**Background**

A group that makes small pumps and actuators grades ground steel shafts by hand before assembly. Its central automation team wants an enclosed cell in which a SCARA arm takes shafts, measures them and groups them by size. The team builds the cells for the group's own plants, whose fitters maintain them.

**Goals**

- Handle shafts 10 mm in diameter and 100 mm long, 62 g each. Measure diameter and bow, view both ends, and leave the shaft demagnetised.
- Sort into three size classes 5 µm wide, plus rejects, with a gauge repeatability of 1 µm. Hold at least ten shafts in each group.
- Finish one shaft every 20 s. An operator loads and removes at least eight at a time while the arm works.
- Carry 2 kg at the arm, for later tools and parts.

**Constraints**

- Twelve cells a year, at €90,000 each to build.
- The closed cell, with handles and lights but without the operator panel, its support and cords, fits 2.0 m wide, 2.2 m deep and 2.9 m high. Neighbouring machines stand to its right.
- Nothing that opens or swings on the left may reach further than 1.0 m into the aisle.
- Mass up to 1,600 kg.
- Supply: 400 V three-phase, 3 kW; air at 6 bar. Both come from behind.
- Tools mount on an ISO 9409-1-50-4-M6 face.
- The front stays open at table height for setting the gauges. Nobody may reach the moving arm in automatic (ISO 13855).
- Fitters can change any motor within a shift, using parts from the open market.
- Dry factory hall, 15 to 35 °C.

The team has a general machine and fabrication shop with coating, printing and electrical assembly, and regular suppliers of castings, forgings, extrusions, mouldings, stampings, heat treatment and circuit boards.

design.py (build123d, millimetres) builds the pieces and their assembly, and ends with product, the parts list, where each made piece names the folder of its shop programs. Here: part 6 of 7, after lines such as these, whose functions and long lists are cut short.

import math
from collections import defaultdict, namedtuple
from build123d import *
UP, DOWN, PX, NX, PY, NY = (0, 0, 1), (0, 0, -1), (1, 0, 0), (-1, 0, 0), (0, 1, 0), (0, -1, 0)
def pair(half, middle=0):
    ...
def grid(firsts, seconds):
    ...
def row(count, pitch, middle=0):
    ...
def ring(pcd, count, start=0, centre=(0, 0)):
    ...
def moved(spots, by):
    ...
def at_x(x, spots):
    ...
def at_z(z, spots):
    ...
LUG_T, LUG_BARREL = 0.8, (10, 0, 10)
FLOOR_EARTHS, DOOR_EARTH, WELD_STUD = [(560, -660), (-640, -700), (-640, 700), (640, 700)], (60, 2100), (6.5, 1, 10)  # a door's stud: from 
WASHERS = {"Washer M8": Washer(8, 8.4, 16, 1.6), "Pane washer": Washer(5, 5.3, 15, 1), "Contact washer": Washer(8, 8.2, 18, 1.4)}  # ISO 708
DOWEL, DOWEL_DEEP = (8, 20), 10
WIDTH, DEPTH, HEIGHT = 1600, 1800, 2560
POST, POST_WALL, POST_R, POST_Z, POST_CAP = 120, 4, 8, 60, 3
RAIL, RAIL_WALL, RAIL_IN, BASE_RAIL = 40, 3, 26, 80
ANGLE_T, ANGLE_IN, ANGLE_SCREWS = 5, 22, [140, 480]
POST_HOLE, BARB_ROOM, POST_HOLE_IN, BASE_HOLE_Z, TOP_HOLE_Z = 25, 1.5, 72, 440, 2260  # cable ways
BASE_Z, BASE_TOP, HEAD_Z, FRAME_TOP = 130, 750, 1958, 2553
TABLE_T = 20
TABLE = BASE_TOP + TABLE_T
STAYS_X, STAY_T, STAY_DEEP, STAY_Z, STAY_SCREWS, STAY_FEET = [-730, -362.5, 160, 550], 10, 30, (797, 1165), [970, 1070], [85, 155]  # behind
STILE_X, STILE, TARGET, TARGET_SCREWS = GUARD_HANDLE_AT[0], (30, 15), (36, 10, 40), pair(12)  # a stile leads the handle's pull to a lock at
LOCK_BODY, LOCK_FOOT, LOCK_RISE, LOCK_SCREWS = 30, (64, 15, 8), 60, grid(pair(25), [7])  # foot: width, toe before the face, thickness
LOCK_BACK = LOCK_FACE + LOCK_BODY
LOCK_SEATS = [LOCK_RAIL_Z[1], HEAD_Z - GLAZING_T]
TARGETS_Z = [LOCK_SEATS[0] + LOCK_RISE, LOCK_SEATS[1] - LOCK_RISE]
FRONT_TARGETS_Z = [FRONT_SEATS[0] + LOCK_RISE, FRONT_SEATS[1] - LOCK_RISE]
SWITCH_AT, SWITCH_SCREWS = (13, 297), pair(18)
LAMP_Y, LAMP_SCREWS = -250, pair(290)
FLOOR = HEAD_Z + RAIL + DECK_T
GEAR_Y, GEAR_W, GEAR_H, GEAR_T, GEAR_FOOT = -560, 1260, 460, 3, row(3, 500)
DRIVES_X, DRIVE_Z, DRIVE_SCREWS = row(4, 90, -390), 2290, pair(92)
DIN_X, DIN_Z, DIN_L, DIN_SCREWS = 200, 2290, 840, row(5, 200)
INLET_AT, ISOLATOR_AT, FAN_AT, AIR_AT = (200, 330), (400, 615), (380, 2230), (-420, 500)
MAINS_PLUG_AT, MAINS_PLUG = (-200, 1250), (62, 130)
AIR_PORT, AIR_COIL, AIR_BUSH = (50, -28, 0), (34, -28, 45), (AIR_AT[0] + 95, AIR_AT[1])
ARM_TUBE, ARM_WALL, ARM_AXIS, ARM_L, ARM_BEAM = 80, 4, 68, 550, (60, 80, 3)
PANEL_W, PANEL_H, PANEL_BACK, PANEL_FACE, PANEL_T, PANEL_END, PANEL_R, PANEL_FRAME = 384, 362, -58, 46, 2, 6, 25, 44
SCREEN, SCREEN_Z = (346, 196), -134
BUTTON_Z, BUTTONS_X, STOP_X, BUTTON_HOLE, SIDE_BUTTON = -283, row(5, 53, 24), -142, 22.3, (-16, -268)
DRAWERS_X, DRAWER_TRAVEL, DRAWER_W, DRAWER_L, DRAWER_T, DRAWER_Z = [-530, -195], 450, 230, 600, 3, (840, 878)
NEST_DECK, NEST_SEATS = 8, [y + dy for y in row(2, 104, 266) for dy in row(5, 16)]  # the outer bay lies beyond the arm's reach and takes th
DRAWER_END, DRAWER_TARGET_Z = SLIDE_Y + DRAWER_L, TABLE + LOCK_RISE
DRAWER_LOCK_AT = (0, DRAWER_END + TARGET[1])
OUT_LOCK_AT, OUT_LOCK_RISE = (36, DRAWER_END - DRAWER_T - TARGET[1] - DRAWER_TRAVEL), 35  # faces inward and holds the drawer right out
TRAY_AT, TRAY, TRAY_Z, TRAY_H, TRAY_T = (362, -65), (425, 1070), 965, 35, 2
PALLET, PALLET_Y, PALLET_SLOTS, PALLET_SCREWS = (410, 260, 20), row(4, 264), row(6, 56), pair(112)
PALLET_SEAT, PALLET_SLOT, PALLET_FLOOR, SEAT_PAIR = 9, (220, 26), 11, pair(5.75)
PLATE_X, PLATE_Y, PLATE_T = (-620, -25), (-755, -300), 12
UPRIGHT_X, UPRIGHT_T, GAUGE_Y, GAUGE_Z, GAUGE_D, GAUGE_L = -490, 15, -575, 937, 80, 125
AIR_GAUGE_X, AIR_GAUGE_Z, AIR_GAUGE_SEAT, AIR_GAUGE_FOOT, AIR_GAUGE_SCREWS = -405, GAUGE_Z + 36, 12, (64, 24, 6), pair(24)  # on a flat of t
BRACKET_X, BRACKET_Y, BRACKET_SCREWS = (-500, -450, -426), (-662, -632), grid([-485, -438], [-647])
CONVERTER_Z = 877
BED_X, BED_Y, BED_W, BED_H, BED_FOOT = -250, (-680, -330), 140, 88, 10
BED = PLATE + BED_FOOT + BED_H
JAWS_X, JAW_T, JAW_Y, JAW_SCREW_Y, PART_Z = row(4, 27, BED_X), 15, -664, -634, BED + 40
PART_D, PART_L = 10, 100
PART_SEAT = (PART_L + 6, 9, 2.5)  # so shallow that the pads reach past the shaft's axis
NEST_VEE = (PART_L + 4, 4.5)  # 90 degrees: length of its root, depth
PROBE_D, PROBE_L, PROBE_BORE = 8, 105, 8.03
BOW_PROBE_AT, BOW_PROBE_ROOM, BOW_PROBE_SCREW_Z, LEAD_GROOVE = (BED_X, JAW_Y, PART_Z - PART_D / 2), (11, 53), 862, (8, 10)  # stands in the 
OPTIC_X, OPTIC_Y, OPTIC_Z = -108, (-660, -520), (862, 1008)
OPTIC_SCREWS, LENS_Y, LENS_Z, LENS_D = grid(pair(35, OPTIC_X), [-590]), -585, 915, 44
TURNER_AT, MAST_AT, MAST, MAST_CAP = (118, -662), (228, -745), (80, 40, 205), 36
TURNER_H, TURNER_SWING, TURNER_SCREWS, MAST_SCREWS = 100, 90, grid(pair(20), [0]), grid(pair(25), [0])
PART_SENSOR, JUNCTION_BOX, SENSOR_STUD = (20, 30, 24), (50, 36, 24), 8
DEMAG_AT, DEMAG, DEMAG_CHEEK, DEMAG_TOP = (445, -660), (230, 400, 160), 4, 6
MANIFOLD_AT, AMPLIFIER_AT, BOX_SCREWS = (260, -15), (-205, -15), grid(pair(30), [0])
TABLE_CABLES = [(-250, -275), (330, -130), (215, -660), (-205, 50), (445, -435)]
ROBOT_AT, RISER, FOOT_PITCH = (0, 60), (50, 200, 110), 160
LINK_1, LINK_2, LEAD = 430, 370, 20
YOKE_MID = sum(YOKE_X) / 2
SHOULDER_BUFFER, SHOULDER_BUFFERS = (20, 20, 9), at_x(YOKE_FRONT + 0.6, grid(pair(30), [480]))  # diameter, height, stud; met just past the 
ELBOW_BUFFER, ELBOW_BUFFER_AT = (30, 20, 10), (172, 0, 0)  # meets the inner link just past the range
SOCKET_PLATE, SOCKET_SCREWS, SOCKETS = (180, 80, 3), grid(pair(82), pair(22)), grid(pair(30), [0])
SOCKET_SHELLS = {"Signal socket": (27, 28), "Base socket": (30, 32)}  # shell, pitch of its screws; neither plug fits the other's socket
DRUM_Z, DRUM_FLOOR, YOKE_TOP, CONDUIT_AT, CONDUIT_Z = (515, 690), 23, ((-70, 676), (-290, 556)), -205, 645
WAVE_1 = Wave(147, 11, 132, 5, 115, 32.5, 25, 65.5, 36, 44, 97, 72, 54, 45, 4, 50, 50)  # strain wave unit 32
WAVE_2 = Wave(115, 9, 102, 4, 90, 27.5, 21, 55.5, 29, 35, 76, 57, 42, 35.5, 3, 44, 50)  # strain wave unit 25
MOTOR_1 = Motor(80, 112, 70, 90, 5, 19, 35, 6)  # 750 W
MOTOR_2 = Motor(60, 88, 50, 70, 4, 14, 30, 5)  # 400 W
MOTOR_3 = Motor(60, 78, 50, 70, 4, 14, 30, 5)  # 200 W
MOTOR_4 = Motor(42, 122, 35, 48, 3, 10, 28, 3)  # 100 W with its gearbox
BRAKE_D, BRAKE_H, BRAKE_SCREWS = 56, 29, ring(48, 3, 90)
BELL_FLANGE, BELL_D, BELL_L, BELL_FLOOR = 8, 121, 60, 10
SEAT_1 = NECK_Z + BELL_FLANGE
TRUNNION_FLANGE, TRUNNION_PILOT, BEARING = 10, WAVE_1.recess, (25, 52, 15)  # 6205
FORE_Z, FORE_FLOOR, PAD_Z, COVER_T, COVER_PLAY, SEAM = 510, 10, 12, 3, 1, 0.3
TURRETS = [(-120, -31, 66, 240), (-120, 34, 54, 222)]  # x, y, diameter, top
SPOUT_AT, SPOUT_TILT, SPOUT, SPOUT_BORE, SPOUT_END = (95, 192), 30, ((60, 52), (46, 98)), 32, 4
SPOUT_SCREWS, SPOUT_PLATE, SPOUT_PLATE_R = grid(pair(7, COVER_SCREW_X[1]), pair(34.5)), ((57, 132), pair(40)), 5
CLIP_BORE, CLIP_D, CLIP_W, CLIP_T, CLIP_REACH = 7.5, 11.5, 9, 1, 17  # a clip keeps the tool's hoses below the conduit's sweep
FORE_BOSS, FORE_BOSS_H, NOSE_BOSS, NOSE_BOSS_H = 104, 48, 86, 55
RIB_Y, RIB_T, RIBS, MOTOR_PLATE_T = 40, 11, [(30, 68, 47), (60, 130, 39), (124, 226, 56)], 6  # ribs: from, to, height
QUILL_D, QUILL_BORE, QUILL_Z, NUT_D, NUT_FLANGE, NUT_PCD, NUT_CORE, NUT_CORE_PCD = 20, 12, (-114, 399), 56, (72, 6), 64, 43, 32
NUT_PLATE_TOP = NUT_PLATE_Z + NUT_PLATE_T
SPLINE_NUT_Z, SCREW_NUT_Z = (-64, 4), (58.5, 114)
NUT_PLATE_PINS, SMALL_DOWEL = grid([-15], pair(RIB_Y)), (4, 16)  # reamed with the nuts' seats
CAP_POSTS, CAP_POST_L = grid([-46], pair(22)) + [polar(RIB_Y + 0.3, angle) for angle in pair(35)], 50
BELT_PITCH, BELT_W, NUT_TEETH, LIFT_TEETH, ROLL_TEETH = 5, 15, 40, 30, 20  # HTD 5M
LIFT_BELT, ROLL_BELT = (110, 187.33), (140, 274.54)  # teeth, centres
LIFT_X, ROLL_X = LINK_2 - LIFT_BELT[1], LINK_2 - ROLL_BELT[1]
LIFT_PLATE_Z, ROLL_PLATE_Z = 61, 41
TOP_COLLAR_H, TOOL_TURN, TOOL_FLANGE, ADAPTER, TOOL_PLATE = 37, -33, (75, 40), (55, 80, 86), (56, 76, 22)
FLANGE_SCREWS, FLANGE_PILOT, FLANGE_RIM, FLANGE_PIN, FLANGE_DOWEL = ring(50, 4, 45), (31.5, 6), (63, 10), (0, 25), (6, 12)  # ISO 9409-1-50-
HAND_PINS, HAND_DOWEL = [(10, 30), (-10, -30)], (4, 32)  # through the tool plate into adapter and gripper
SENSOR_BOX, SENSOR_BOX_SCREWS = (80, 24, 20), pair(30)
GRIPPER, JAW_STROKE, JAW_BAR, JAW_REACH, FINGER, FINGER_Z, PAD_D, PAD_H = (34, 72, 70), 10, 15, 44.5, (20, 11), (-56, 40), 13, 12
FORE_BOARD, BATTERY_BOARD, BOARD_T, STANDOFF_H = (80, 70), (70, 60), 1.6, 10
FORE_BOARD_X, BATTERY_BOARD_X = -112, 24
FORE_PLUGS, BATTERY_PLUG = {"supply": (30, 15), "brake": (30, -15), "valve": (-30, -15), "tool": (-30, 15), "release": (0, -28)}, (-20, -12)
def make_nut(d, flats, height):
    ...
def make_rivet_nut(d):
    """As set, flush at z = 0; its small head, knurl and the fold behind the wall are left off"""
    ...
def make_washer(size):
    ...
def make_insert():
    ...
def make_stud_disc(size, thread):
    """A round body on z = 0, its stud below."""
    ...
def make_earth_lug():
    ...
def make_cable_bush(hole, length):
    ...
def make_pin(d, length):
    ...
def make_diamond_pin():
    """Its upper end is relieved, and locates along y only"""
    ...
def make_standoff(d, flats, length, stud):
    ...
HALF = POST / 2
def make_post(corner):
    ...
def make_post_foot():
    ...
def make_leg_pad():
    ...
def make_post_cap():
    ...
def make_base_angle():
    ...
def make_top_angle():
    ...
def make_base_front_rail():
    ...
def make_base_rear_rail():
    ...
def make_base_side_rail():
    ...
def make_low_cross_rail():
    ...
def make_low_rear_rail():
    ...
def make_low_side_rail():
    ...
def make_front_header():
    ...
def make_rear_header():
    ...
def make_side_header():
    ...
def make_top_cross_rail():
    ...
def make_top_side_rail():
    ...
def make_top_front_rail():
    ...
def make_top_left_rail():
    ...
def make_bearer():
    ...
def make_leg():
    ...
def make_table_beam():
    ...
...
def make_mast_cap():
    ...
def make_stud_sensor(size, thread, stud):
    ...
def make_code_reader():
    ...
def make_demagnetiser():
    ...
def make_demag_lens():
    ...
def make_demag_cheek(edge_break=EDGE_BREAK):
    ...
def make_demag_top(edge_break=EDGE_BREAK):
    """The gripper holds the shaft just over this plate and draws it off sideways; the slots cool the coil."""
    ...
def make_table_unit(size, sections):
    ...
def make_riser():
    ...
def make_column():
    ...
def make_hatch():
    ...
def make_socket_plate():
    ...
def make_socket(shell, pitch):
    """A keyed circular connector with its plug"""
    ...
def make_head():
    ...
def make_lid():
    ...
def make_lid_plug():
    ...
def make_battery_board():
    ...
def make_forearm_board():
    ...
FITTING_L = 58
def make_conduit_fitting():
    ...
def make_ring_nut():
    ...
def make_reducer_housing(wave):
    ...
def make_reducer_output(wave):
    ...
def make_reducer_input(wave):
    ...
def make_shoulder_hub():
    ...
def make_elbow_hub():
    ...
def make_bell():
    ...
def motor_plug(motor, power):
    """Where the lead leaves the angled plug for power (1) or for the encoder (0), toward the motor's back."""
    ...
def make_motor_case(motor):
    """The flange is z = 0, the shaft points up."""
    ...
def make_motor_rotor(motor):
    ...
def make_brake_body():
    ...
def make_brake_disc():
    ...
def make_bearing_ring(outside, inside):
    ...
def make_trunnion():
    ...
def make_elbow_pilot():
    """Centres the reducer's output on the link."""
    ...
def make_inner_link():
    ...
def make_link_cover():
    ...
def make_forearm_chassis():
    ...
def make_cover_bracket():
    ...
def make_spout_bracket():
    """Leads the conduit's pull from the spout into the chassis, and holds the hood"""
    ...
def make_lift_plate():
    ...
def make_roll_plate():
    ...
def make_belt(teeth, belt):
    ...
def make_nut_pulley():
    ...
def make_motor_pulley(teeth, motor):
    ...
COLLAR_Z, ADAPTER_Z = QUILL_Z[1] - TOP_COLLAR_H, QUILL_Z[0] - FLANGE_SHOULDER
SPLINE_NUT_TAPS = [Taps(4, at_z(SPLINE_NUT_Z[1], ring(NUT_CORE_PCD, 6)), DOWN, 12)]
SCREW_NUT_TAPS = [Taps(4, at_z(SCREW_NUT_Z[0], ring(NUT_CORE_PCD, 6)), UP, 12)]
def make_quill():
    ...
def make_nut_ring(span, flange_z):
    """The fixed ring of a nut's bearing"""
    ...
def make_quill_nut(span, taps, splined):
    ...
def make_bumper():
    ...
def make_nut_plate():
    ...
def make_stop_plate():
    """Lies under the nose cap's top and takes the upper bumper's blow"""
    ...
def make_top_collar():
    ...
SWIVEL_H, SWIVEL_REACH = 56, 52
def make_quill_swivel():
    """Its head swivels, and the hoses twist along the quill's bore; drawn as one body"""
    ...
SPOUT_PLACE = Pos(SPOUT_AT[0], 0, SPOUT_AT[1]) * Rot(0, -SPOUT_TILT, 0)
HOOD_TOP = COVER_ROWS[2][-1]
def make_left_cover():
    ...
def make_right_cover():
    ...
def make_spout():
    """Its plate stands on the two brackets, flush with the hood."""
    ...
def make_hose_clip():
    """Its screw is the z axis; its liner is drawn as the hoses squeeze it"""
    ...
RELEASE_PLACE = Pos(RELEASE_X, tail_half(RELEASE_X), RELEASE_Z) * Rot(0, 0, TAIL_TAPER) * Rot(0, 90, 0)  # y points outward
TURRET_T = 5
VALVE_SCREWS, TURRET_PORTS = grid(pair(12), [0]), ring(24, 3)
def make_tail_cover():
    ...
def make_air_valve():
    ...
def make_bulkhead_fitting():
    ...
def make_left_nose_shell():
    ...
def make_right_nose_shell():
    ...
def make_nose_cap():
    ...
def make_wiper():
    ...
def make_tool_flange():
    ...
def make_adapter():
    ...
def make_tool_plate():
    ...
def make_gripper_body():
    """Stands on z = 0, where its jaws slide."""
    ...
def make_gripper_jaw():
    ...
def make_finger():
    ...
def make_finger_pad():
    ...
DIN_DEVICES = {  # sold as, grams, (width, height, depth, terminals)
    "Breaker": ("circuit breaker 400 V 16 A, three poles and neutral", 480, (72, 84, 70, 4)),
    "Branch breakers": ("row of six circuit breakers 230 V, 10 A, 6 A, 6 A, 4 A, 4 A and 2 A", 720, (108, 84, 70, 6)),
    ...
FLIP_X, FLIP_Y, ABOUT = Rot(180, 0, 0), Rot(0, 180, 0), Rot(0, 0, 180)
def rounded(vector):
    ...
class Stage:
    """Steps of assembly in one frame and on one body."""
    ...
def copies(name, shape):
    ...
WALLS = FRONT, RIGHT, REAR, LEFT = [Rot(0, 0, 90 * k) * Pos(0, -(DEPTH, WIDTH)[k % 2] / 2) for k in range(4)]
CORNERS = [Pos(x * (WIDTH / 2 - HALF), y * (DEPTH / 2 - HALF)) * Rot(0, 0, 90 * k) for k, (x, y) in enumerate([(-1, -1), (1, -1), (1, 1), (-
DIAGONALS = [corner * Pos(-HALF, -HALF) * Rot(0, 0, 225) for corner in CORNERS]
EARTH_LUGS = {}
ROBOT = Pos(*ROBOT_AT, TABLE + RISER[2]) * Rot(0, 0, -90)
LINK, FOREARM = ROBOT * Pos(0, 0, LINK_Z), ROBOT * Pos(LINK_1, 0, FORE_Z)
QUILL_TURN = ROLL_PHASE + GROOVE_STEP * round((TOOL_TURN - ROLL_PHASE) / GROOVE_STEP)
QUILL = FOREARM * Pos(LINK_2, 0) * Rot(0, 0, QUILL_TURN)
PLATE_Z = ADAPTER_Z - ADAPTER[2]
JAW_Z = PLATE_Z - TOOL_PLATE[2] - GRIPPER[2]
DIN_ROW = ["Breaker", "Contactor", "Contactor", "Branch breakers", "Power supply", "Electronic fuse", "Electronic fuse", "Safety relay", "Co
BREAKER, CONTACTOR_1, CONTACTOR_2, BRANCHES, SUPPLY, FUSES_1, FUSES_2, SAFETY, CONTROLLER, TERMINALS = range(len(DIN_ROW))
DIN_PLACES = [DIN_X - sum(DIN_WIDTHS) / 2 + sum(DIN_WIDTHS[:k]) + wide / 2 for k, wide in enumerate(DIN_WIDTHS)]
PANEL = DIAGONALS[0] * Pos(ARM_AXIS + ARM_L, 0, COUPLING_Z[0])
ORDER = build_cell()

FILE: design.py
# ---- Cables and hoses
# 400 V 16 A, three phases, neutral and earth: plug, terminal box, isolator, breaker, two contactors in series. Each drive takes one phase and neutral.
# 230 V behind the contactors, each on a branch breaker: shoulder drive (10 A; 15 A peak out), elbow (6 A), lift and roll drives (4 A; all 9 A peak out),
#   and the demagnetiser (2 A) through the relay in the terminal row. Each motor has an encoder lead and a power lead of 4 x 0.75 mm2, the shoulder's 4 x 1.
# 24 V 20 A from the power supply (6 A branch ahead of the contactors); 11.6 A at most are drawn through 15 of the 16 electronic fuses of 2 A, in amperes:
#   first block: safety controller and door switch 0.45, left guard locks 1, front guard locks 1, drawer locks 1, contactor coils and dump valve 0.55, brake and forearm board 0.45, controller 1.05, touch panel 1.05;
#   second block: lamp 0.85, light bars 1, fan 0.35, valves 0.35, gauges and sensors 0.8, logic of shoulder and elbow drives 0.85, logic of lift and roll drives 0.85.
#   So the drives keep their bus and their positions while the contactors are out.
# The forearm board switches the lift brake (0.33 A) and the gripper's valve, and passes on the jaw sensors. The brake's 24 V is a safe output of the safety
#   controller, which drops whenever the drives' torque is taken off. While the button on the tail is held, it feeds the brake from the board's own 24 V instead.
# The signal socket takes 23 cores: four for each encoder and seven for the forearm board.
# 3.6 V from the battery board's cell keeps the encoders' turn counts (0.24 mA, 14 months).
# EtherCAT runs from the controller through the safety controller and all four drives, and so do the safe torque off lines.
# The safety controller reads the safe positions and speeds (FSoE), and stops the arm before the nose, tail or tool, with its braking distance, comes within 20 of a guard.
# Emergency stop, guard and drawer locks and door switch go to it too. On a trip (stop category 1) the drives brake at peak torque on a monitored ramp,
#   0.37 s at most with both axes at full speed and 2 kg. At safe standstill, or after 0.5 s, it takes their torque off, which shorts the windings, closes the brake
#   and drops the dump valve and both contactors. The gripper's spring keeps the part. Guards are unlocked only at safe standstill.
# An open front would need the distance of ISO 13855 (1650 at 0.5 s), so the front guard is locked like the left one.
# A drawer is safe when it is locked shut, or locked right out with its back plate in the window. It is freed only once the arm stands with its torque off
#   and its brake closed; the contactors stay in.
# Earth: a lug each on table, gear plate, top frame, column, forearm and the five fixed panels; a strap to each overhead door; contact washers to the posts.
# Air, 6 bar: air unit, through the arm to the gripper's valve, and to the manifold: two 5/2 valves for the turner's three positions, four for the probes at 1 bar,
#   one for regulator, converter and air gauge at 3 bar, one spare. Five probes and the converter take six of the amplifier's eight channels.
# The turner's switches, the part sensor and the code reader go through the junction box on the mast.

CABLES = []
POWER, SIGNAL, AIR, EARTH = "#d9731a rubber", "#3a3d40 rubber", "#2d5fb0 plastic", "#9db52a plastic"
CELL, BASE, FORE, TOOL = Stage(), Stage(ROBOT), Stage(FOREARM, "forearm"), Stage(QUILL, "quill")


def on(stage, *points):
    return [(stage.body, Vector(stage.point(*point))) for point in points]


def route(d, corners):
    """Points and headings along straight runs, with bends of 3.3 diameters."""
    runs = [b - a for (_, a), (_, b) in zip(corners, corners[1:])]
    through = [(*corners[0], runs[0])]
    for (body, corner), first, second in zip(corners[1:], runs, runs[1:]):
        short = min(3.3 * d * math.tan(math.radians(first.get_angle(second)) / 2), 0.48 * first.length, 0.48 * second.length)
        through += [(body, corner - first.normalized() * short, first), (body, corner + second.normalized() * short, second)]
    return through + [(*corners[-1], runs[-1])]


def lay(d, finish, through):
    CABLES.append({"d": d, "finish": finish, "through": [[body, rounded(point), rounded(way.normalized())] for body, point, way in through]})


def cable(d, finish, *parts):
    lay(d, finish, route(d, [corner for part in parts for corner in part]))


def terminal(k, end, dx=0):
    """The top (1) or bottom (-1) terminals of a device on the rail, and a point clear of them."""
    _, high, deep, _ = DIN_DEVICES[DIN_ROW[k]][2]
    return on(CELL, *[(DIN_PLACES[k] + dx, GEAR_Y - deep / 2, DIN_Z + end * z) for z in (high / 2, 140)])


def drive_plug(k, name):
    z = {"logic in": 72, "mains": 65, "logic out": 56, "stop in": 48, "stop out": 40, "bus in": 14, "bus out": 4, "encoder": -12, "motor": -55}[name]
    return on(CELL, *[(DRIVES_X[k], GEAR_Y - y, DRIVE_Z + z) for y in (162, 215)])


def through_post(k, z, side, inward=0):
    """In at a post's cable hole: side 0 is its face on +x, side 1 that on +y."""
    across = POST_HOLE_IN - HALF + inward
    return on(Stage(CORNERS[k]), *[(out, across, z) if side == 0 else (across, out, z) for out in (HALF + 90, across)])


def down_post(k, top, bottom, inward=0, higher=0):
    return through_post(k, TOP_HOLE_Z + higher, top, inward) + through_post(k, BASE_HOLE_Z + higher, bottom, inward)[::-1]


def up_table(k, z, dx=0, dy=0):
    x, y = TABLE_CABLES[k]
    return on(CELL, (x + dx, y + dy, BASE_HOLE_Z + 120), (x + dx, y + dy, z))


def over_plate(x):
    return on(CELL, (x, GEAR_Y - 40, FLOOR + GEAR_H + 30), (x, GEAR_Y + 120, FLOOR + GEAR_H + 30))


def output(dx, k=CONTROLLER):
    """From a terminal on top of a device, over the gear plate."""
    return terminal(k, 1, dx)[:1] + over_plate(DIN_PLACES[k] + dx)


def to_lug(name):
    return on(EARTH_LUGS[name], (*LUG_BARREL[:2], 80), LUG_BARREL)

def wire_cabinet():
    rear, (inlet, isolator, fan) = Stage(REAR), (INLET_AT, ISOLATOR_AT, FAN_AT)
    plug_z = MAINS_PLUG[0] / 2

    def from_box(dx, dz, out):
        return on(rear, *[(inlet[0] + dx, y, inlet[1] + dz) for y in (51.5, out)])

    cable(13, SIGNAL, on(rear, (inlet[0], -6, inlet[1]), (inlet[0], -130, inlet[1]), (inlet[0], -200, plug_z)), on(CELL, (*MAINS_PLUG_AT, plug_z)))
    cable(11, POWER, from_box(0, 0, 150), on(rear, (isolator[0] - 15, 150, isolator[1]), (isolator[0] - 15, 65.5, isolator[1])))
    cable(11, POWER, on(rear, *[(isolator[0] + 15, y, isolator[1]) for y in (65.5, 240)]), down_post(3, 1, 0)[::-1], over_plate(DIN_PLACES[BREAKER])[::-1], terminal(BREAKER, 1)[:1])
    cable(4, EARTH, from_box(25, -15, 220), down_post(3, 1, 0, 8)[::-1], over_plate(DIN_PLACES[TERMINALS] + 30)[::-1], terminal(TERMINALS, 1, 30)[:1])
    for panel, start in (("Rear cladding-1", from_box(32, 0, 90)), ("Side cladding-1", from_box(-25, -15, 250)), ("Side cladding-2", from_box(0, -25, 270))):
        cable(4, EARTH, start, to_lug(panel))
    cable(4, EARTH, from_box(25, 15, 200), to_lug("table"))
    for name, dx in (("gear", 40), (FLOOR_EARTHS[0], 47)):
        cable(4, EARTH, terminal(TERMINALS, -1, dx), to_lug(name))
    cable(4, EARTH, from_box(-25, 15, 230), on(BASE, (45, 10, BASE_HOLE_Z - TABLE), (45, 10, -RISER[2])), to_lug("column"))
    for sheet, k in (("front door 1", 1), ("front door 2", 0), ("left door 1", 2), ("left door 2", 1), ("Rear top panel-1", 2), ("Right top panel-1", 3)):
        cable(4, EARTH, to_lug(sheet)[::-1], on(EARTH_LUGS[FLOOR_EARTHS[k]], (*LUG_BARREL[:2], 160), LUG_BARREL))
    cable(4, SIGNAL, on(rear, (fan[0], 63.5, fan[1]), (fan[0], 300, fan[1])), output(16, FUSES_2)[::-1])
    mains = [(BREAKER, CONTACTOR_1, -1), (CONTACTOR_1, CONTACTOR_2, 1), (CONTACTOR_2, BRANCHES, -1), (BREAKER, BRANCHES, -1), (BRANCHES, SUPPLY, 1), (BRANCHES, TERMINALS, 1)]
    control = [(SUPPLY, FUSES_1, -1), (FUSES_1, FUSES_2, -1), (FUSES_1, SAFETY, 1), (FUSES_1, CONTROLLER, 1), (FUSES_2, CONTROLLER, 1), (FUSES_2, TERMINALS, 1)]
    control += [(SAFETY, CONTROLLER, 1), (CONTROLLER, TERMINALS, 1), (CONTACTOR_1, SAFETY, -1), (CONTACTOR_2, SAFETY, 1)]
    for d, finish, dx, links in ((7, POWER, 14, mains), (5, SIGNAL, 8, control), (6, SIGNAL, 38, [(SAFETY, CONTROLLER, -1)])):
        for first, second, end in links:
            cable(d, finish, terminal(first, end, -dx), terminal(second, end, dx)[::-1])
    signal_loom = on(CELL, (DRIVES_X[3] + 80, GEAR_Y - 250, TOP_HOLE_Z))
    for k, dx in enumerate(row(4, 9, -36)):
        cable(7, POWER, terminal(BRANCHES, 1, dx), on(CELL, (DRIVES_X[k] + 45, GEAR_Y - 215, DIN_Z + 140)), drive_plug(k, "mains")[::-1])
        cable(7, POWER, drive_plug(k, "motor"), on(CELL, (DRIVES_X[0] - 50, GEAR_Y - 250, TOP_HOLE_Z)))
        cable(5, SIGNAL, drive_plug(k, "encoder"), signal_loom)
    for line, d, source in (("bus", 6, terminal(SAFETY, -1, -20)), ("stop", 5, terminal(SAFETY, -1, -28))):
        cable(d, SIGNAL, source, on(CELL, (DRIVES_X[3] + 90, GEAR_Y - 215, DIN_Z - 140)), drive_plug(3, f"{line} in")[::-1])
        for k in range(3):
            cable(d, SIGNAL, drive_plug(k + 1, f"{line} out"), drive_plug(k, f"{line} in")[::-1])
    for k, dx in ((1, -16), (3, -10)):
        cable(4, SIGNAL, terminal(FUSES_2, 1, dx), on(CELL, (DRIVES_X[k] + 60, GEAR_Y - 190, DIN_Z + 140)), drive_plug(k, "logic in")[::-1])
        cable(4, SIGNAL, drive_plug(k, "logic out"), drive_plug(k - 1, "logic in")[::-1])
    for d, feed in ((5, terminal(CONTROLLER, -1, -20)), (4, terminal(FUSES_1, -1, 16)), (4, terminal(SAFETY, -1, 24))):  # the forearm board's signals, its 24 V, the brake's 24 V
        cable(d, SIGNAL, feed, signal_loom)
    plug_z = -SOCKET_PLATE[2] - 62
    for d, finish, start, post, (x, _) in ((13, POWER, DRIVES_X[0] - 50, down_post(0, 0, 1), SOCKETS[1]), (11, SIGNAL, DRIVES_X[3] + 80, down_post(1, 1, 0), SOCKETS[0])):
        cable(d, finish, on(CELL, (start, GEAR_Y - 250, TOP_HOLE_Z)), post, on(BASE, (x, 0, BASE_HOLE_Z - TABLE - RISER[2]), (x, 0, plug_z)))
    cable(4, EARTH, terminal(TERMINALS, -1, 30), down_post(1, 1, 0, -8.5), on(BASE, (SOCKETS[1][0] + 9, 0, BASE_HOLE_Z - TABLE - 50), (SOCKETS[1][0] + 9, 0, plug_z)))
    post, arm, boom = Stage(CORNERS[0]), Stage(DIAGONALS[0]), Stage(DIAGONALS[0], "swing arm")
    panel, screen_y, contact_y = Stage(PANEL, "panel"), PANEL_FACE - PANEL_T - 45, PANEL_FACE - PANEL_T - 42
    for d, feed, lane, end in ((7, terminal(CONTROLLER, -1, -40), 2, (0, screen_y, SCREEN_Z)), (4, terminal(SAFETY, -1, 14), -4, (STOP_X, contact_y, BUTTON_Z))):
        high = TOP_HOLE_Z + lane
        cable(
            d, SIGNAL, feed, on(CELL, (-640, GEAR_Y - 60, DIN_Z - 140)), through_post(0, high, 1),
            on(post, (20 - HALF, -15, high), (20 - HALF, -HALF - 3, high)), on(arm, (ARM_AXIS, lane, high)),
            on(boom, (ARM_AXIS, lane, ARM_MID), (ARM_AXIS + ARM_L, lane, ARM_MID)),
            on(panel, (lane, 0, -15), (lane, -36, -70), (end[0], -36, end[2]), end),
        )
    for x in BUTTONS_X:
        cable(4, SIGNAL, on(panel, (x, contact_y, BUTTON_Z), (x, contact_y - 25, BUTTON_Z), (0.7 * x, contact_y - 25, SCREEN_Z - 60), (0.7 * x, screen_y, SCREEN_Z - 60)))
    side = PANEL_W / 2 - PANEL_T - 42
    cable(4, SIGNAL, on(panel, (side, *SIDE_BUTTON), (side - 20, -40, SIDE_BUTTON[1] + 20), (120, -40, SCREEN_Z - 60), (120, screen_y, SCREEN_Z - 60)))
    drops = [
        [(STILE_X, LOCK_BACK - DEPTH / 2, HEAD_Z - 25)],
        [(LOCK_BACK - WIDTH / 2, STILE_X, HEAD_Z - 25), (FLOOR_CABLES[1][0], STILE_X, HEAD_Z - 25)],
        [(275, LAMP_Y, HEAD_Z + RAIL - 18)],
    ]
    for (x, y), start, feed in zip(FLOOR_CABLES, drops, (terminal(SAFETY, -1), output(20, SAFETY), output(0, FUSES_2))):  # upper locks of the front guard and of the left one, lamp
        cable(4, SIGNAL, on(CELL, *start, (x, y, start[0][2]), (x, y, FLOOR + 60)), feed[::-1])
    links = [(LEFT, z) for z in TARGETS_Z] + [(FRONT, TABLE + 14), (FRONT, FRONT_TARGETS_Z[1])]
    for wall, z in links:  # the locks of two guard doors lie in series
        cable(4, SIGNAL, on(Stage(wall), *at_z(z, [(STILE_X, LOCK_BACK), (STILE_X, LOCK_BACK + 28), (-STILE_X, LOCK_BACK + 28), (-STILE_X, LOCK_BACK)])))
    for k, side, feed in ((1, 0, terminal(CONTROLLER, -1, 60)), (3, 0, output(60))):
        cable(4, SIGNAL, feed, through_post(k, TOP_HOLE_Z, side), on(Stage(CORNERS[k]), (-HALF, -HALF, TOP_HOLE_Z)))
    switch = HALF - SWITCH_AT[0]
    cable(4, SIGNAL, terminal(SAFETY, -1, -8), through_post(1, TOP_HOLE_Z, 0, 7), on(Stage(CORNERS[1]), (-20, switch, SWITCH_AT[1]), (-HALF, switch, SWITCH_AT[1])))


def into_mast(dx, dz):
    """From behind the mast, through it, to the junction box."""
    x, z = MAST_AT[0] + MAST_WAY[0] + dx, TABLE + MAST_WAY[1] + dz
    return [(x, MAST_AT[1] + y, z) for y in (MAST[1] / 2 + 30, -MAST[1] / 2)]


def wire_table():
    manifold, amplifier = (MANIFOLD_AT[0] + 70, MANIFOLD_AT[1] - 35, TABLE + 40), (AMPLIFIER_AT[0], AMPLIFIER_AT[1] + 30, TABLE + 35)
    ends = [
        (3, 6, SIGNAL, [amplifier]),
        (1, 6, SIGNAL, [manifold]),
        (4, 7, POWER, [(DEMAG_AT[0], DEMAG_AT[1] + DEMAG[1] / 2, TABLE + 60)]),
        (2, 5, SIGNAL, into_mast(0, -3.5)),
        (0, 6, SIGNAL, [(OPTIC_X, TABLE_CABLES[0][1] - 20, OPTIC_Z[0] + 20), (OPTIC_X, OPTIC_Y[1], OPTIC_Z[0] + 20)]),
    ]
    for k, (hole, d, finish, rest) in enumerate(ends):
        x = DIN_PLACES[TERMINALS] - 44 + 9 * k
        feed = output(72) if rest == [manifold] else terminal(TERMINALS, 1, x - DIN_PLACES[TERMINALS])[:1] + over_plate(x)
        cable(d, finish, feed, down_post(2, 1 - k % 2, 1, 7 * (k // 2 - 1)), up_table(hole, rest[0][2]), on(CELL, *rest))
    low, (across, along), behind = TABLE + 20, OUT_LOCK_AT, DRAWER_LOCK_AT[1] + LOCK_BODY
    hole, drop, high = -TABLE_CABLES[3][1], STAYS_X[2] + 15, LOCK_SEATS[0] + 25
    leads = [[(STILE_X, LOCK_BACK, high), (STILE_X, LOCK_BACK + 28, high), (drop, LOCK_BACK + 28, high), (drop, LOCK_BACK + 28, low), (drop, 220, low), (hole + 15, 480, low)]]
    for k, x in enumerate(DRAWERS_X):
        lane = behind + 36 - 10 * k
        leads.append(at_z(low, [(x, behind), (x, lane), (hole, lane)]))
        beside, before = x + across + 64, along - LOCK_BODY - 30
        under_skirt = at_z(TABLE + DRAWER_T + 2.2, [(beside, before), (beside, DRAWER_END + 30)])
        leads.append(at_z(low, [(x + across, along - LOCK_BODY), (x + across, before)]) + under_skirt + at_z(low, [(beside, lane - 5), (hole, lane - 5)]))
    lock_x, lock_y, plate_y = DEPTH / 2 - LOCK_BACK, WIDTH / 2 - STILE_X, WIDTH / 2 + PLATE_X[0] - 6
    leads.append(at_z(low, [(lock_x, lock_y), (lock_x - 28, lock_y), (lock_x - 28, plate_y), (230, plate_y), (hole + 22, 480)]))  # the front guard's lower locks, round the gauge plate
    for lead, dx, lane in zip(leads, row(6, 5, -10), ring(17, 6, 20)):
        cable(4, SIGNAL, terminal(SAFETY, -1, dx), on(CELL, (DRIVES_X[0], GEAR_Y - 250, DIN_Z - 140)), down_post(0, 0, 1, *lane), up_table(3, low, *lane), on(Stage(LEFT), *lead[::-1]))

    def from_air_unit(start, across, up):
        """From the air unit, in through the bush beside it."""
        (x, y, z), (bush_x, high) = start, AIR_BUSH
        return on(Stage(REAR), (AIR_AT[0] + x, y, high + z), *at_x(bush_x + across, [(y, high + up), (200, high + up)]))

    cable(4, SIGNAL, output(0, SAFETY), down_post(2, 0, 1, 8), from_air_unit(AIR_COIL, 0, 5)[::-1])
    sensor_x, sensor_y, sensor_z = MAST_AT[0] + PART_SENSOR_AT[0] - PART_SENSOR[2] / 2, TURNER_AT[1], LENS_Z - PART_SENSOR[0] / 2
    cable(3, SIGNAL, on(CELL, (sensor_x, sensor_y, sensor_z), (sensor_x, sensor_y, sensor_z - 35), *into_mast(3, 3)))
    switches = TABLE + MAST_WAY[1] - 1
    cable(3, SIGNAL, on(CELL, (TURNER_AT[0] + 34, TURNER_AT[1], switches), (TURNER_AT[0] + 64, TURNER_AT[1], switches), *into_mast(-4.8, -1)))
    cable(4, SIGNAL, on(CELL, *at_z(TABLE + 125, [(MAST_AT[0] - 56, MAST_AT[1] + y) for y in (20, 50)]), *into_mast(-2, 3.5)))
    converter = (BRACKET_X[2] + 60, sum(BRACKET_Y) / 2, CONVERTER_Z - 15)
    cable(4, SIGNAL, on(CELL, converter, (converter[0] + 22, *converter[1:]), (converter[0] + 22, -260, TABLE + 50), (AMPLIFIER_AT[0] - 90, AMPLIFIER_AT[1], TABLE + 35), (AMPLIFIER_AT[0] - 55, AMPLIFIER_AT[1], TABLE + 35)))
    tail, beside, groove = JAW_Y + PART_D / 2 + PROBE_L, BED_X + BED_W / 2 + 5, BED - BED_H + 2
    lead = [(BED_X, JAW_Y, BOW_PROBE_AT[2] - PROBE_L), *at_z(groove, [(BED_X, JAW_Y), (beside, JAW_Y), (beside, BED_Y[1] + 30)])]
    cable(2.5, SIGNAL, on(CELL, *lead, *[(AMPLIFIER_AT[0] + 49, AMPLIFIER_AT[1] - y, TABLE + 35) for y in (90, 30)]))
    for x in JAWS_X:
        to = AMPLIFIER_AT[0] + x - BED_X
        cable(3, SIGNAL, on(CELL, (x, tail, PART_Z), (x, BED_Y[1] + 30, PART_Z), (to, AMPLIFIER_AT[1] - 90, TABLE + 35), (to, AMPLIFIER_AT[1] - 30, TABLE + 35)))
    cable(6, AIR, from_air_unit(AIR_PORT, -3.2, -2), up_table(1, TABLE + 25, -8), on(CELL, (manifold[0] - 8, manifold[1], TABLE + 25)))
    cable(6, AIR, from_air_unit(AIR_PORT, 3.2, -2), on(BASE, (0, 0, BASE_HOLE_Z - TABLE - 50), (0, 0, -SOCKET_PLATE[2])))
    valve_z = TABLE + 25
    for dx, z in grid(pair(4), pair(3, valve_z - 3)):
        valve, port = MANIFOLD_AT[0] - 58 + dx, TURNER_AT[0] + dx
        cable(4, AIR, on(CELL, *at_z(z, [(valve, manifold[1]), (valve, TURNER_AT[1] + 120), (port, TURNER_AT[1] + 70), (port, TURNER_AT[1] + 30)])))
    x, y, port, jets = UPRIGHT_X - REGULATOR_L / 2, sum(BRACKET_Y) / 2, CONVERTER_Z + 28, AIR_GAUGE_Z + AIR_GAUGE_SEAT
    cable(4, AIR, on(CELL, *at_z(valve_z, [(MANIFOLD_AT[0] - 70, manifold[1]), (MANIFOLD_AT[0] - 70, -230), (x, -230)]), (x, -440, GAUGE_Z), (x, GAUGE_Y + REGULATOR_D / 2, GAUGE_Z)))
    cable(4, AIR, on(CELL, (x, GAUGE_Y - REGULATOR_D / 2, GAUGE_Z), (x, y, GAUGE_Z), (BRACKET_X[2] + 10, y, GAUGE_Z), (BRACKET_X[2] + 10, y, port)))
    cable(4, AIR, on(CELL, (AIR_GAUGE_X, y, port), (AIR_GAUGE_X, y, jets), (AIR_GAUGE_X, GAUGE_Y - AIR_GAUGE_FOOT[1] / 2, jets)))
    for x, valve, lane in zip(JAWS_X, row(4, -4, MANIFOLD_AT[0] - 40), row(4, 4, -250)):
        cable(3, AIR, on(CELL, *at_z(valve_z + 8, [(valve, manifold[1]), (valve, lane), (x, lane)]), (x, lane, PART_Z + 24), (x, tail - 6, PART_Z + 24), (x, tail - 6, PART_Z + 4)))


def conduit(dx=0, dy=0):
    """The arch from the head to the forearm."""
    head = (CONDUIT_AT + dx, dy, CONDUIT_Z + FITTING_L)
    link, spout_top = Stage(LINK, "inner link"), Stage(FOREARM * SPOUT_PLACE, "forearm")
    stations = [(BASE, head, UP), (BASE, (-70, dy, 865 - dx), (4, 0, 3)), (link, (215, dy, 520 - dx), PX), (spout_top, (-dx, dy, SPOUT[1][1] + FITTING_L), DOWN)]
    return [(*on(stage, point)[0], Vector(stage.way(way))) for stage, point, way in stations]


def motor_lead(flange, motor, power, straight):
    x, y, z = motor_plug(motor, power)
    return on(flange, (x, y, z - straight), (x, y, z))


def wire_arm():
    shoulder, socket_top = BASE.at(Pos(0, 0, SEAT_1 - BELL_L)), 16 - SOCKET_PLATE[2]
    for (x, _), d, finish, power in zip(SOCKETS, (4.5, 7), (SIGNAL, POWER), (0, 1)):
        cable(d, finish, on(BASE, (x, 6, socket_top), (x, 6, 70)), motor_lead(shoulder, MOTOR_1, power, 70))
    lay(28, "#585858 plastic", conduit())
    spout_stage = Stage(FOREARM * SPOUT_PLACE, "forearm")
    lanes = ring(15.5, 8)

    def up_the_yoke(socket, dx, dy):
        x, foot = (0, -SOCKET_PLATE[2]) if socket is None else (SOCKETS[socket][0], socket_top)
        return on(BASE, (x + dx, dy, foot), (x + dx, dy, 70), (dx - 53, dy, 200), (dx - 53, dy, 333 + dx), (YOKE_MID + dx, dy, 333 + dx), (YOKE_MID + dx, dy, 470), (CONDUIT_AT + dx, dy, 540))

    def to_forearm(d, finish, socket, lane, *rest):
        """From a socket in the base (None: its air fitting), through the conduit, and on from the spout."""
        dx, dy = lane
        up = up_the_yoke(socket, dx, dy) + on(BASE, (CONDUIT_AT + dx, dy, CONDUIT_Z + FITTING_L))
        down = on(spout_stage, (-dx, dy, SPOUT[1][1] + FITTING_L), (-dx, dy, 18)) + [corner for part in rest for corner in part]
        lay(d, finish, route(d, up)[:-1] + conduit(dx, dy) + route(d, down)[1:])

    plug = BATTERY_BOARD_X + BATTERY_PLUG[0], -BATTERY_PLUG[1]
    cable(4, SIGNAL, on(BASE, (*plug, DRUM_Z[1] - 24), (*plug, 590), (CONDUIT_AT + 35, 13, 560)), up_the_yoke(0, 0, 13)[-2:1:-1], up_the_yoke(0, -6, -6)[1::-1])
    motors = (  # flange, a point under the hood, straight lengths at the plugs for encoder and power
        (MOTOR_2, (0, 0, FORE_BOSS_H), (60, -18, 174), (17, 40)),
        (MOTOR_4, (ROLL_X, 0, ROLL_PLATE_Z + MOTOR_PLATE_T), None, (15, 36)),
        (MOTOR_3, (LIFT_X, 0, LIFT_PLATE_Z + MOTOR_PLATE_T), (118, -24, 180), (30, 62)),
    )
    for motor, flange, past, straight in motors:
        for d, finish, power in ((6.5, POWER, 1), (4.5, SIGNAL, 0)):
            to_forearm(d, finish, power, lanes.pop(), on(FORE, past) if past else [], motor_lead(FORE.at(Pos(*flange) * FLIP_X), motor, power, straight[power]))
    to_forearm(3, EARTH, 1, lanes.pop(), on(FORE, (58, 18, 162), (10, 46, 112)), to_lug("forearm"))
    valve, ports = TURRETS

    def board_plug(name, z):
        return [(FORE_BOARD_X + FORE_PLUGS[name][0], FORE_PLUGS[name][1], high) for high in (PAD_Z + STANDOFF_H + BOARD_T + 9, z)]

    side_lane = [(60, 20, 165), (10, 48, 105)]
    to_forearm(5, SIGNAL, 0, lanes.pop(), on(FORE, *side_lane, *board_plug("supply", 80)[::-1]))
    cable(3, SIGNAL, on(FORE, *board_plug("brake", 70), (-45, 52, 70), (LIFT_X - 45, 45, 110), (LIFT_X - 45, 0, 160), (LIFT_X - BRAKE_D / 2, 0, 160)))
    contacts = on(FORE.at(RELEASE_PLACE), *[(0, -COVER_T - y, 0) for y in (42, 66)])
    cable(4, SIGNAL, contacts, on(FORE, *board_plug("release", 66)[::-1]))
    valve_foot = valve[3] - TURRET_T - 78
    cable(3, SIGNAL, on(FORE, *board_plug("valve", 80), (valve[0] - 6, valve[1], 120), (valve[0] - 6, valve[1], valve_foot)))
    to_forearm(6, AIR, None, (0, 0), on(FORE, (60, 14, 160), (10, 44, 95), (valve[0] + 30, 20, 95), (valve[0] + 5, valve[1], 115), (valve[0] + 5, valve[1], valve_foot)))
    swivel, hub = QUILL_Z[1] + SWIVEL_H, ADAPTER_Z - ADAPTER[2] / 2
    cable(4, SIGNAL, on(TOOL, *[(-2, y, hub - 1) for y in pair(ADAPTER[1] / 2)]))
    cable(4, SIGNAL, on(TOOL, (2, ADAPTER[1] / 2, hub - 1), (2, 0, hub - 1), (2, 0, PLATE_Z - TOOL_PLATE[2])))
    clip_x, clip_y = SPOUT_SCREWS[-1]
    for k, ((x, y), (a, b)) in enumerate(zip(moved(TURRET_PORTS, ports[:2]), ring(4, 3))):
        source = board_plug("tool", 70) if k == 0 else [(valve[0], valve[1] + 8 * k - 12, valve_foot), (valve[0], valve[1] + 8 * k - 12, 100)]
        d = 3 if k else 4
        lane, low, high = clip_y + CLIP_REACH + b, HOOD_TOP + CLIP_D / 2 + 0.4 - a, ports[3] + 45 - a
        to_clip = route(d, on(FORE, *source, (x, y, 100), (x, y, high), (ports[0] + 55, lane, high), (clip_x - 60, lane, low), (clip_x + CLIP_W, lane, low)))
        arch = [(*on(FORE, point)[0], Vector(FORE.way(way))) for point, way in (((215 + a, 25 + b, 300), (1, -2, 4)), ((305, b - 66, 460 - a), PX))]
        side = 1 if k else -1
        down = route(d, on(TOOL, (a, -SWIVEL_REACH, swivel - b), (a, b, swivel - b), (a, b, hub), (a, side * ADAPTER[1] / 2, hub)) if k == 0 else on(TOOL, (a, -SWIVEL_REACH, swivel - b), (a, b, swivel - b), (a, b, PLATE_Z - TOOL_PLATE[2])))
        lay(d, AIR if k else SIGNAL, to_clip + arch + down)


wire_cabinet()
wire_table()
wire_arm()

# The pallets are buffers: the arm lays a full class in the front drawer, and it leaves the cell that way.

PAD_Z_UP = TOOL.point(0, 0, JAW_Z + FINGER_Z[0] - PAD_H)[2]
GRIP = (PART_L + PAD_D - FINGER[1]) / 2 - JAW_REACH - 0.2  # the pads give 0.2


def over(x, y, heading):
    """Shoulder, elbow and roll that set the gripper over a shaft which lies along heading."""
    ahead, aside = ROBOT_AT[1] - y, x - ROBOT_AT[0]
    elbow = -math.acos((ahead**2 + aside**2 - LINK_1**2 - LINK_2**2) / (2 * LINK_1 * LINK_2))
    shoulder = math.atan2(aside, ahead) - math.atan2(LINK_2 * math.sin(elbow), LINK_1 + LINK_2 * math.cos(elbow))
    roll = (heading - math.degrees(shoulder + elbow) - QUILL_TURN) % 180
    return {"shoulder": round(math.degrees(shoulder), 3), "elbow": round(math.degrees(elbow), 3), "roll": round(roll, 2)}


def down_to(axis_z):
    """The lift that brings the pads 2 below a shaft's axis."""
    return {"lift": axis_z - 2 - PAD_Z_UP}


SEATED, IN_VEE = PART_D / 2 - PART_SEAT[2], PART_D * math.sqrt(0.5) - NEST_VEE[1]
LAY_OFF = 0.3  # the shaft is laid so far off the anvils; the probes push it home, and it is gripped again there, true enough for the air gauge's fork
SHUT, OPEN, RAISED = {"left jaw": GRIP}, {"left jaw": JAW_STROKE}, {"lift": 0}
FOLDED = {"shoulder": -60, "elbow": -90}  # the way to the drawers, clear of the guard doors
WIPE_X, WIPE_Y, WIPE_Z = (390, 290), -630, TABLE + DEMAG[2] + DEMAG_TOP + 8  # over the demagnetiser's plate and off its edge
SHOW = [{"move": move, "seconds": seconds} for move, seconds in (
    (OPEN | {"rear drawer": -DRAWER_TRAVEL}, 0.6),
    (FOLDED, 0.3),
    (over(*drawer_spots([(0, NEST_SEATS[-3])])[0], 90), 0.3),
    (down_to(DRAWER_Z[1] + NEST_DECK + IN_VEE), 0.2),
    (SHUT, 0.1),
    (RAISED, 0.2),
    (FOLDED, 0.3),
    (over(BED_X, JAW_Y + LAY_OFF, 0), 0.35),
    (down_to(PART_Z), 0.2),
    (OPEN, 0.1),
    (over(BED_X, JAW_Y, 0), 0.1),
    (SHUT, 0.1),
    (RAISED, 0.15),
    (over(AIR_GAUGE_X, GAUGE_Y, 0), 0.2),
    (down_to(AIR_GAUGE_Z + AIR_GAUGE_SEAT), 0.15),
    (RAISED, 0.1),
    (over(*TURNER_AT, 0), 0.35),
    (down_to(LENS_Z), 0.2),
    (OPEN, 0.1),
    (RAISED, 0.15),
    ({"turner": TURNER_SWING}, 0.25),
    ({"turner": -TURNER_SWING}, 0.45),
    ({"turner": 0}, 0.25),
    (down_to(LENS_Z), 0.15),
    (SHUT, 0.1),
    (RAISED, 0.15),
    (over(WIPE_X[0], WIPE_Y, 0), 0.25),
    (down_to(WIPE_Z), 0.15),
    (over(WIPE_X[1], WIPE_Y, 0), 0.3),
    (RAISED, 0.15),
    (over(TRAY_AT[0] + PALLET_SLOTS[4] + SEAT_PAIR[0], TRAY_AT[1] + PALLET_Y[1], 90), 0.45),
    (down_to(TRAY_Z + TRAY_T + PALLET_FLOOR + SEATED), 0.15),
    (OPEN, 0.1),
    (RAISED, 0.1),
    ({"shoulder": 0, "elbow": 0, "roll": 0, "left jaw": 0}, 0.55),
)]

if __name__ == "__main__":
    assembly = Compound(children=[
        *copies("Base angle", make_base_angle()),  # Base angle
        *copies("Low cross rail", make_low_cross_rail()),  # Low cross rail
        *copies("Low side rail", make_low_side_rail()),  # Low side rail
        *copies("Low rear rail", make_low_rear_rail()),  # Low rear rail
        *copies("Base front rail", make_base_front_rail()),  # Base front rail
        *copies("Base side rail", make_base_side_rail()),  # Base side rail
        *copies("Base rear rail", make_base_rear_rail()),  # Base rear rail
        *copies("Leg", make_leg()),  # Leg
        *copies("Leg pad", make_leg_pad()),  # Leg pad
        *copies("Table beam", make_table_beam()),  # Table beam
        *copies("Robot beam", make_robot_beam()),  # Robot beam
        *copies("Pivot lug", make_pivot_lug()),  # Pivot lug
        *copies("Rivet nut M6", make_rivet_nut(6)),  # Rivet nut M6
        *copies("Wedge base", make_wedge_base()),  # Wedge base
        *copies("Wedge top", make_wedge_top()),  # Wedge top
        *copies("Table plate", make_table_plate()),  # Table plate
        *copies("Table bush", make_cable_bush(TABLE_HOLE, TABLE_T)),  # Table bush
        *copies("Earth lug", make_earth_lug()),  # Earth lug
        *copies("Sill strip", make_sill_strip()),  # Sill strip
        *copies("Front left post", make_post("front left")),  # Front left post
        *copies("Post cap", make_post_cap()),  # Post cap
        *copies("Post foot", make_post_foot()),  # Post foot
        *copies("Rivet nut M8", make_rivet_nut(8)),  # Rivet nut M8
        *copies("Rivet nut M5", make_rivet_nut(5)),  # Rivet nut M5
        *copies("Levelling foot", make_levelling_foot()),  # Levelling foot
        *copies("Foot nut", make_nut(16, 24, 14.8)),  # Foot nut
        *copies("Post bush", make_cable_bush(POST_HOLE, POST_WALL + ANGLE_T)),  # Post bush
        *copies("Front right post", make_post("front right")),  # Front right post
        *copies("Rear right post", make_post("rear right")),  # Rear right post
        *copies("Rear left post", make_post("rear left")),  # Rear left post
        *copies("Dowel", make_pin(*DOWEL)),  # Dowel
        *copies("Diamond pin", make_diamond_pin()),  # Diamond pin
        *copies("Turner drive", make_turner_drive()),  # Turner drive
        *copies("Turner head", make_turner_head()),  # Turner head
        *copies("Gauge plate", make_gauge_plate()),  # Gauge plate
        *copies("Gauge slab", make_gauge_slab()),  # Gauge slab
        *copies("Bed foot", make_bed_foot()),  # Bed foot
        *copies("Optic foot", make_optic_foot()),  # Optic foot
        *copies("Optic block", make_optic_block()),  # Optic block
        *copies("Gauge bed", make_gauge_bed()),  # Gauge bed
        *copies("Converter bracket", make_converter_bracket()),  # Converter bracket
        *copies("Gauge upright", make_gauge_upright()),  # Gauge upright
        *copies("Gauge head", make_gauge_head()),  # Gauge head
        *copies("Air gauge", make_air_gauge()),  # Air gauge
        *copies("Gauge regulator", make_gauge_regulator()),  # Gauge regulator
        *copies("Knob", make_knob()),  # Knob

        *copies("Air converter", make_air_converter()),  # Air converter
        *copies("Bed rail", make_bed_rail()),  # Bed rail
        *copies("Micrometer", make_micrometer()),  # Micrometer
        *copies("Micrometer face", make_micrometer_face()),  # Micrometer face
        *copies("Gauge jaw", make_gauge_jaw()),  # Gauge jaw
        *copies("Guide jaw", make_guide_jaw()),  # Guide jaw
        *copies("Probe bar", make_probe_bar()),  # Probe bar
        *copies("Workpiece", make_workpiece()),  # Workpiece
        *copies("Probe", make_probe()),  # Probe
        *copies("Bow probe", make_probe()),  # Bow probe
        *copies("Reader mast", make_reader_mast()),  # Reader mast
        *copies("Mast cap", make_mast_cap()),  # Mast cap
        *copies("Code reader", make_code_reader()),  # Code reader
        *copies("Part sensor", make_stud_sensor(PART_SENSOR, 6, SENSOR_STUD)),  # Part sensor
        *copies("Sensor angle", make_sensor_angle()),  # Sensor angle
        *copies("Junction box", make_stud_sensor(JUNCTION_BOX, 6, SENSOR_STUD)),  # Junction box
        *copies("Demagnetiser", make_demagnetiser()),  # Demagnetiser
        *copies("Demag lens", make_demag_lens()),  # Demag lens
        *copies("Demag top", make_demag_top()),  # Demag top
        *copies("Demag cheek", make_demag_cheek()),  # Demag cheek
        *copies("Valve manifold", make_table_unit((150, 70, 110), 8)),  # Valve manifold
        *copies("Amplifier", make_table_unit((110, 60, 90), 8)),  # Amplifier
        *copies("Tray stand", make_tray_stand()),  # Tray stand
        *copies("Master stand", make_master_stand()),  # Master stand
        *copies("Drawer stand", make_drawer_stand()),  # Drawer stand
        *copies("Low guard lock", make_guard_lock(OUT_LOCK_RISE)),  # Low guard lock
        *copies("Pane stay", make_pane_stay()),  # Pane stay
        *copies("Lock rail", make_lock_rail()),  # Lock rail
        *copies("Tray duct", make_tray_duct()),  # Tray duct
        *copies("Duct cap", make_duct_cap()),  # Duct cap
        *copies("Tray", make_tray()),  # Tray
        *copies("Pallet", make_pallet()),  # Pallet
        *copies("Washer M8", make_washer(WASHERS["Washer M8"])),  # Washer M8
        *copies("Contact washer", make_washer(WASHERS["Contact washer"])),  # Contact washer
        *copies("Pane washer", make_washer(WASHERS["Pane washer"])),  # Pane washer
        *copies("Nut M8", make_nut(8, 13, 6.8)),  # Nut M8
        *copies("Riser", make_riser()),  # Riser
        *copies("Column", make_column()),  # Column
        *copies("Socket plate", make_socket_plate()),  # Socket plate
        *copies("Bulkhead fitting", make_bulkhead_fitting()),  # Bulkhead fitting
        *copies("Fitting nut", make_nut(10, 16, 5)),  # Fitting nut
        *copies("Base socket", make_socket(*SOCKET_SHELLS["Base socket"])),  # Base socket
        *copies("Signal socket", make_socket(*SOCKET_SHELLS["Signal socket"])),  # Signal socket
        *copies("Bell", make_bell()),  # Bell
        *copies("Shoulder reducer housing", make_reducer_housing(WAVE_1)),  # Shoulder reducer housing
        *copies("Shoulder reducer output", make_reducer_output(WAVE_1)),  # Shoulder reducer output
        *copies("Shoulder reducer input", make_reducer_input(WAVE_1)),  # Shoulder reducer input
        *copies("Shoulder hub", make_shoulder_hub()),  # Shoulder hub
        *copies("Shoulder stator", make_motor_case(MOTOR_1)),  # Shoulder stator
        *copies("Shoulder rotor", make_motor_rotor(MOTOR_1)),  # Shoulder rotor
        *copies("Inner link", make_inner_link()),  # Inner link
        *copies("Trunnion", make_trunnion()),  # Trunnion
        *copies("Inner bearing ring", make_bearing_ring(33.6, BEARING[0])),  # Inner bearing ring
        *copies("Outer bearing ring", make_bearing_ring(BEARING[1], 34.2)),  # Outer bearing ring
        *copies("Head", make_head()),  # Head
        *copies("Shoulder buffer", make_stud_disc(SHOULDER_BUFFER, 6)),  # Shoulder buffer
        *copies("Hatch", make_hatch()),  # Hatch
        *copies("Head fitting", make_conduit_fitting()),  # Head fitting
        *copies("Lid", make_lid()),  # Lid
        *copies("Lid plug", make_lid_plug()),  # Lid plug
        *copies("Standoff", make_standoff(3, 5.5, STANDOFF_H, 5)),  # Standoff
        *copies("Battery board", make_battery_board()),  # Battery board
        *copies("Elbow pilot", make_elbow_pilot()),  # Elbow pilot
        *copies("Forearm chassis", make_forearm_chassis()),  # Forearm chassis
        *copies("Elbow buffer", make_stud_disc(ELBOW_BUFFER, 8)),  # Elbow buffer
        *copies("Elbow reducer housing", make_reducer_housing(WAVE_2)),  # Elbow reducer housing
        *copies("Elbow reducer output", make_reducer_output(WAVE_2)),  # Elbow reducer output
        *copies("Elbow reducer input", make_reducer_input(WAVE_2)),  # Elbow reducer input
        *copies("Elbow hub", make_elbow_hub()),  # Elbow hub
        *copies("Elbow stator", make_motor_case(MOTOR_2)),  # Elbow stator
        *copies("Elbow rotor", make_motor_rotor(MOTOR_2)),  # Elbow rotor
        *copies("Spline nut ring", make_nut_ring(SPLINE_NUT_Z, -NOSE_BOSS_H - NUT_FLANGE[1])),  # Spline nut ring
        *copies("Spline nut", make_quill_nut(SPLINE_NUT_Z, SPLINE_NUT_TAPS, splined=True)),  # Spline nut
        *copies("Nut pulley", make_nut_pulley()),  # Nut pulley
        *copies("Roll plate", make_roll_plate()),  # Roll plate
        *copies("Roll stator", make_motor_case(MOTOR_4)),  # Roll stator
        *copies("Roll rotor", make_motor_rotor(MOTOR_4)),  # Roll rotor
        *copies("Roll pulley", make_motor_pulley(ROLL_TEETH, MOTOR_4)),  # Roll pulley
        *copies("Roll belt", make_belt(ROLL_TEETH, ROLL_BELT)),  # Roll belt
        *copies("Small dowel", make_pin(*SMALL_DOWEL)),  # Small dowel
        *copies("Nut plate", make_nut_plate()),  # Nut plate
        *copies("Screw nut ring", make_nut_ring(SCREW_NUT_Z, NUT_PLATE_TOP)),  # Screw nut ring
        *copies("Screw nut", make_quill_nut(SCREW_NUT_Z, SCREW_NUT_TAPS, splined=False)),  # Screw nut
        *copies("Lift plate", make_lift_plate()),  # Lift plate
        *copies("Lift stator", make_motor_case(MOTOR_3)),  # Lift stator
        *copies("Lift rotor", make_motor_rotor(MOTOR_3)),  # Lift rotor
        *copies("Lift pulley", make_motor_pulley(LIFT_TEETH, MOTOR_3)),  # Lift pulley
        *copies("Brake disc", make_brake_disc()),  # Brake disc
        *copies("Brake body", make_brake_body()),  # Brake body
        *copies("Lift belt", make_belt(LIFT_TEETH, LIFT_BELT)),  # Lift belt
        *copies("Forearm board", make_forearm_board()),  # Forearm board
        *copies("Quill", make_quill()),  # Quill
        *copies("Cover bracket", make_cover_bracket()),  # Cover bracket
        *copies("Spout bracket", make_spout_bracket()),  # Spout bracket
        *copies("Rivet nut M4", make_rivet_nut(4)),  # Rivet nut M4
        *copies("Tail cover", make_tail_cover()),  # Tail cover
        *copies("Air valve", make_air_valve()),  # Air valve
        *copies("Left cover", make_left_cover()),  # Left cover
        *copies("Right cover", make_right_cover()),  # Right cover
        *copies("Insert", make_insert()),  # Insert
        *copies("Spout", make_spout()),  # Spout
        *copies("Spout fitting", make_conduit_fitting()),  # Spout fitting
        *copies("Hose clip", make_hose_clip()),  # Hose clip
        *copies("Ring nut", make_ring_nut()),  # Ring nut
        *copies("Left nose shell", make_left_nose_shell()),  # Left nose shell
        *copies("Right nose shell", make_right_nose_shell()),  # Right nose shell
        *copies("Cap post", make_standoff(4, 7, CAP_POST_L, 7)),  # Cap post
        *copies("Stop plate", make_stop_plate()),  # Stop plate
        *copies("Nose cap", make_nose_cap()),  # Nose cap
        *copies("Wiper", make_wiper()),  # Wiper
        *copies("Bumper", make_bumper()),  # Bumper
        *copies("Top collar", make_top_collar()),  # Top collar
        *copies("Adapter", make_adapter()),  # Adapter
        *copies("Tool flange", make_tool_flange()),  # Tool flange
        *copies("Flange dowel", make_pin(*FLANGE_DOWEL)),  # Flange dowel
        *copies("Gripper body", make_gripper_body()),  # Gripper body
        *copies("Left jaw", make_gripper_jaw()),  # Left jaw
        *copies("Right jaw", make_gripper_jaw()),  # Right jaw
        *copies("Tool plate", make_tool_plate()),  # Tool plate
        *copies("Hand dowel", make_pin(*HAND_DOWEL)),  # Hand dowel
        *copies("Finger", make_finger()),  # Finger
        *copies("Finger pad", make_finger_pad()),  # Finger pad
        *copies("Sensor box", make_switch(SENSOR_BOX, SENSOR_BOX_SCREWS)),  # Sensor box
        *copies("Quill swivel", make_quill_swivel()),  # Quill swivel
        *copies("Link cover", make_link_cover()),  # Link cover
        *copies("Top angle", make_top_angle()),  # Top angle
        *copies("Front header", make_front_header()),  # Front header
        *copies("Side header", make_side_header()),  # Side header
        *copies("Rear header", make_rear_header()),  # Rear header
        *copies("Bearer", make_bearer()),  # Bearer
        *copies("Overhead floor", make_overhead_floor()),  # Overhead floor
        *copies("Top cross rail", make_top_cross_rail()),  # Top cross rail
        *copies("Top side rail", make_top_side_rail()),  # Top side rail
        *copies("Top front rail", make_top_front_rail()),  # Top front rail
        *copies("Top left rail", make_top_left_rail()),  # Top left rail
        *copies("Roof deck", make_roof_deck()),  # Roof deck
        *copies("Rear roof deck", make_rear_roof_deck()),  # Rear roof deck
        *copies("Lock keeper", make_lock_keeper()),  # Lock keeper
        *copies("Wall joint", make_wall_joint()),  # Wall joint
        *copies("Wall spindle", make_wall_spindle()),  # Wall spindle
        *copies("Tube plug", make_tube_plug()),  # Tube plug
        *copies("Arm beam", make_arm_beam()),  # Arm beam
        *copies("Neck tube", make_neck_tube()),  # Neck tube
        *copies("Drop tube", make_drop_tube()),  # Drop tube
        *copies("Neck cap", make_neck_cap()),  # Neck cap
        *copies("Panel shell", make_panel_shell()),  # Panel shell
        *copies("Panel top", make_panel_top()),  # Panel top
        *copies("Panel bottom", make_panel_bottom()),  # Panel bottom
        *copies("Coupling sleeve", make_coupling_sleeve()),  # Coupling sleeve
        *copies("Coupling spindle", make_coupling_spindle()),  # Coupling spindle
        *copies("Panel bow", make_panel_bow()),  # Panel bow
        *copies("Red button", make_button("push")),  # Red button
        *copies("Contact block", make_contact_block()),  # Contact block
        *copies("Panel frame", make_panel_frame()),  # Panel frame
        *copies("Fascia", make_fascia()),  # Fascia
        *copies("Touch screen", make_touch_screen()),  # Touch screen
        *copies("Stop collar", make_stop_collar()),  # Stop collar
        *copies("Emergency stop", make_button("stop")),  # Emergency stop
        *copies("Selector", make_button("selector")),  # Selector
        *copies("Black button", make_button("push")),  # Black button
        *copies("Gear plate", make_gear_plate()),  # Gear plate
        *copies("Large servo drive", make_servo_drive(70)),  # Large servo drive
        *copies("Small servo drive", make_servo_drive(55)),  # Small servo drive
        *copies("Top hat rail", make_din_rail()),  # Top hat rail
        *copies("Breaker", make_din_device(*DIN_DEVICES["Breaker"][2])),  # Breaker
        *copies("Contactor", make_din_device(*DIN_DEVICES["Contactor"][2])),  # Contactor
        *copies("Branch breakers", make_din_device(*DIN_DEVICES["Branch breakers"][2])),  # Branch breakers
        *copies("Power supply", make_din_device(*DIN_DEVICES["Power supply"][2])),  # Power supply
        *copies("Electronic fuse", make_din_device(*DIN_DEVICES["Electronic fuse"][2])),  # Electronic fuse
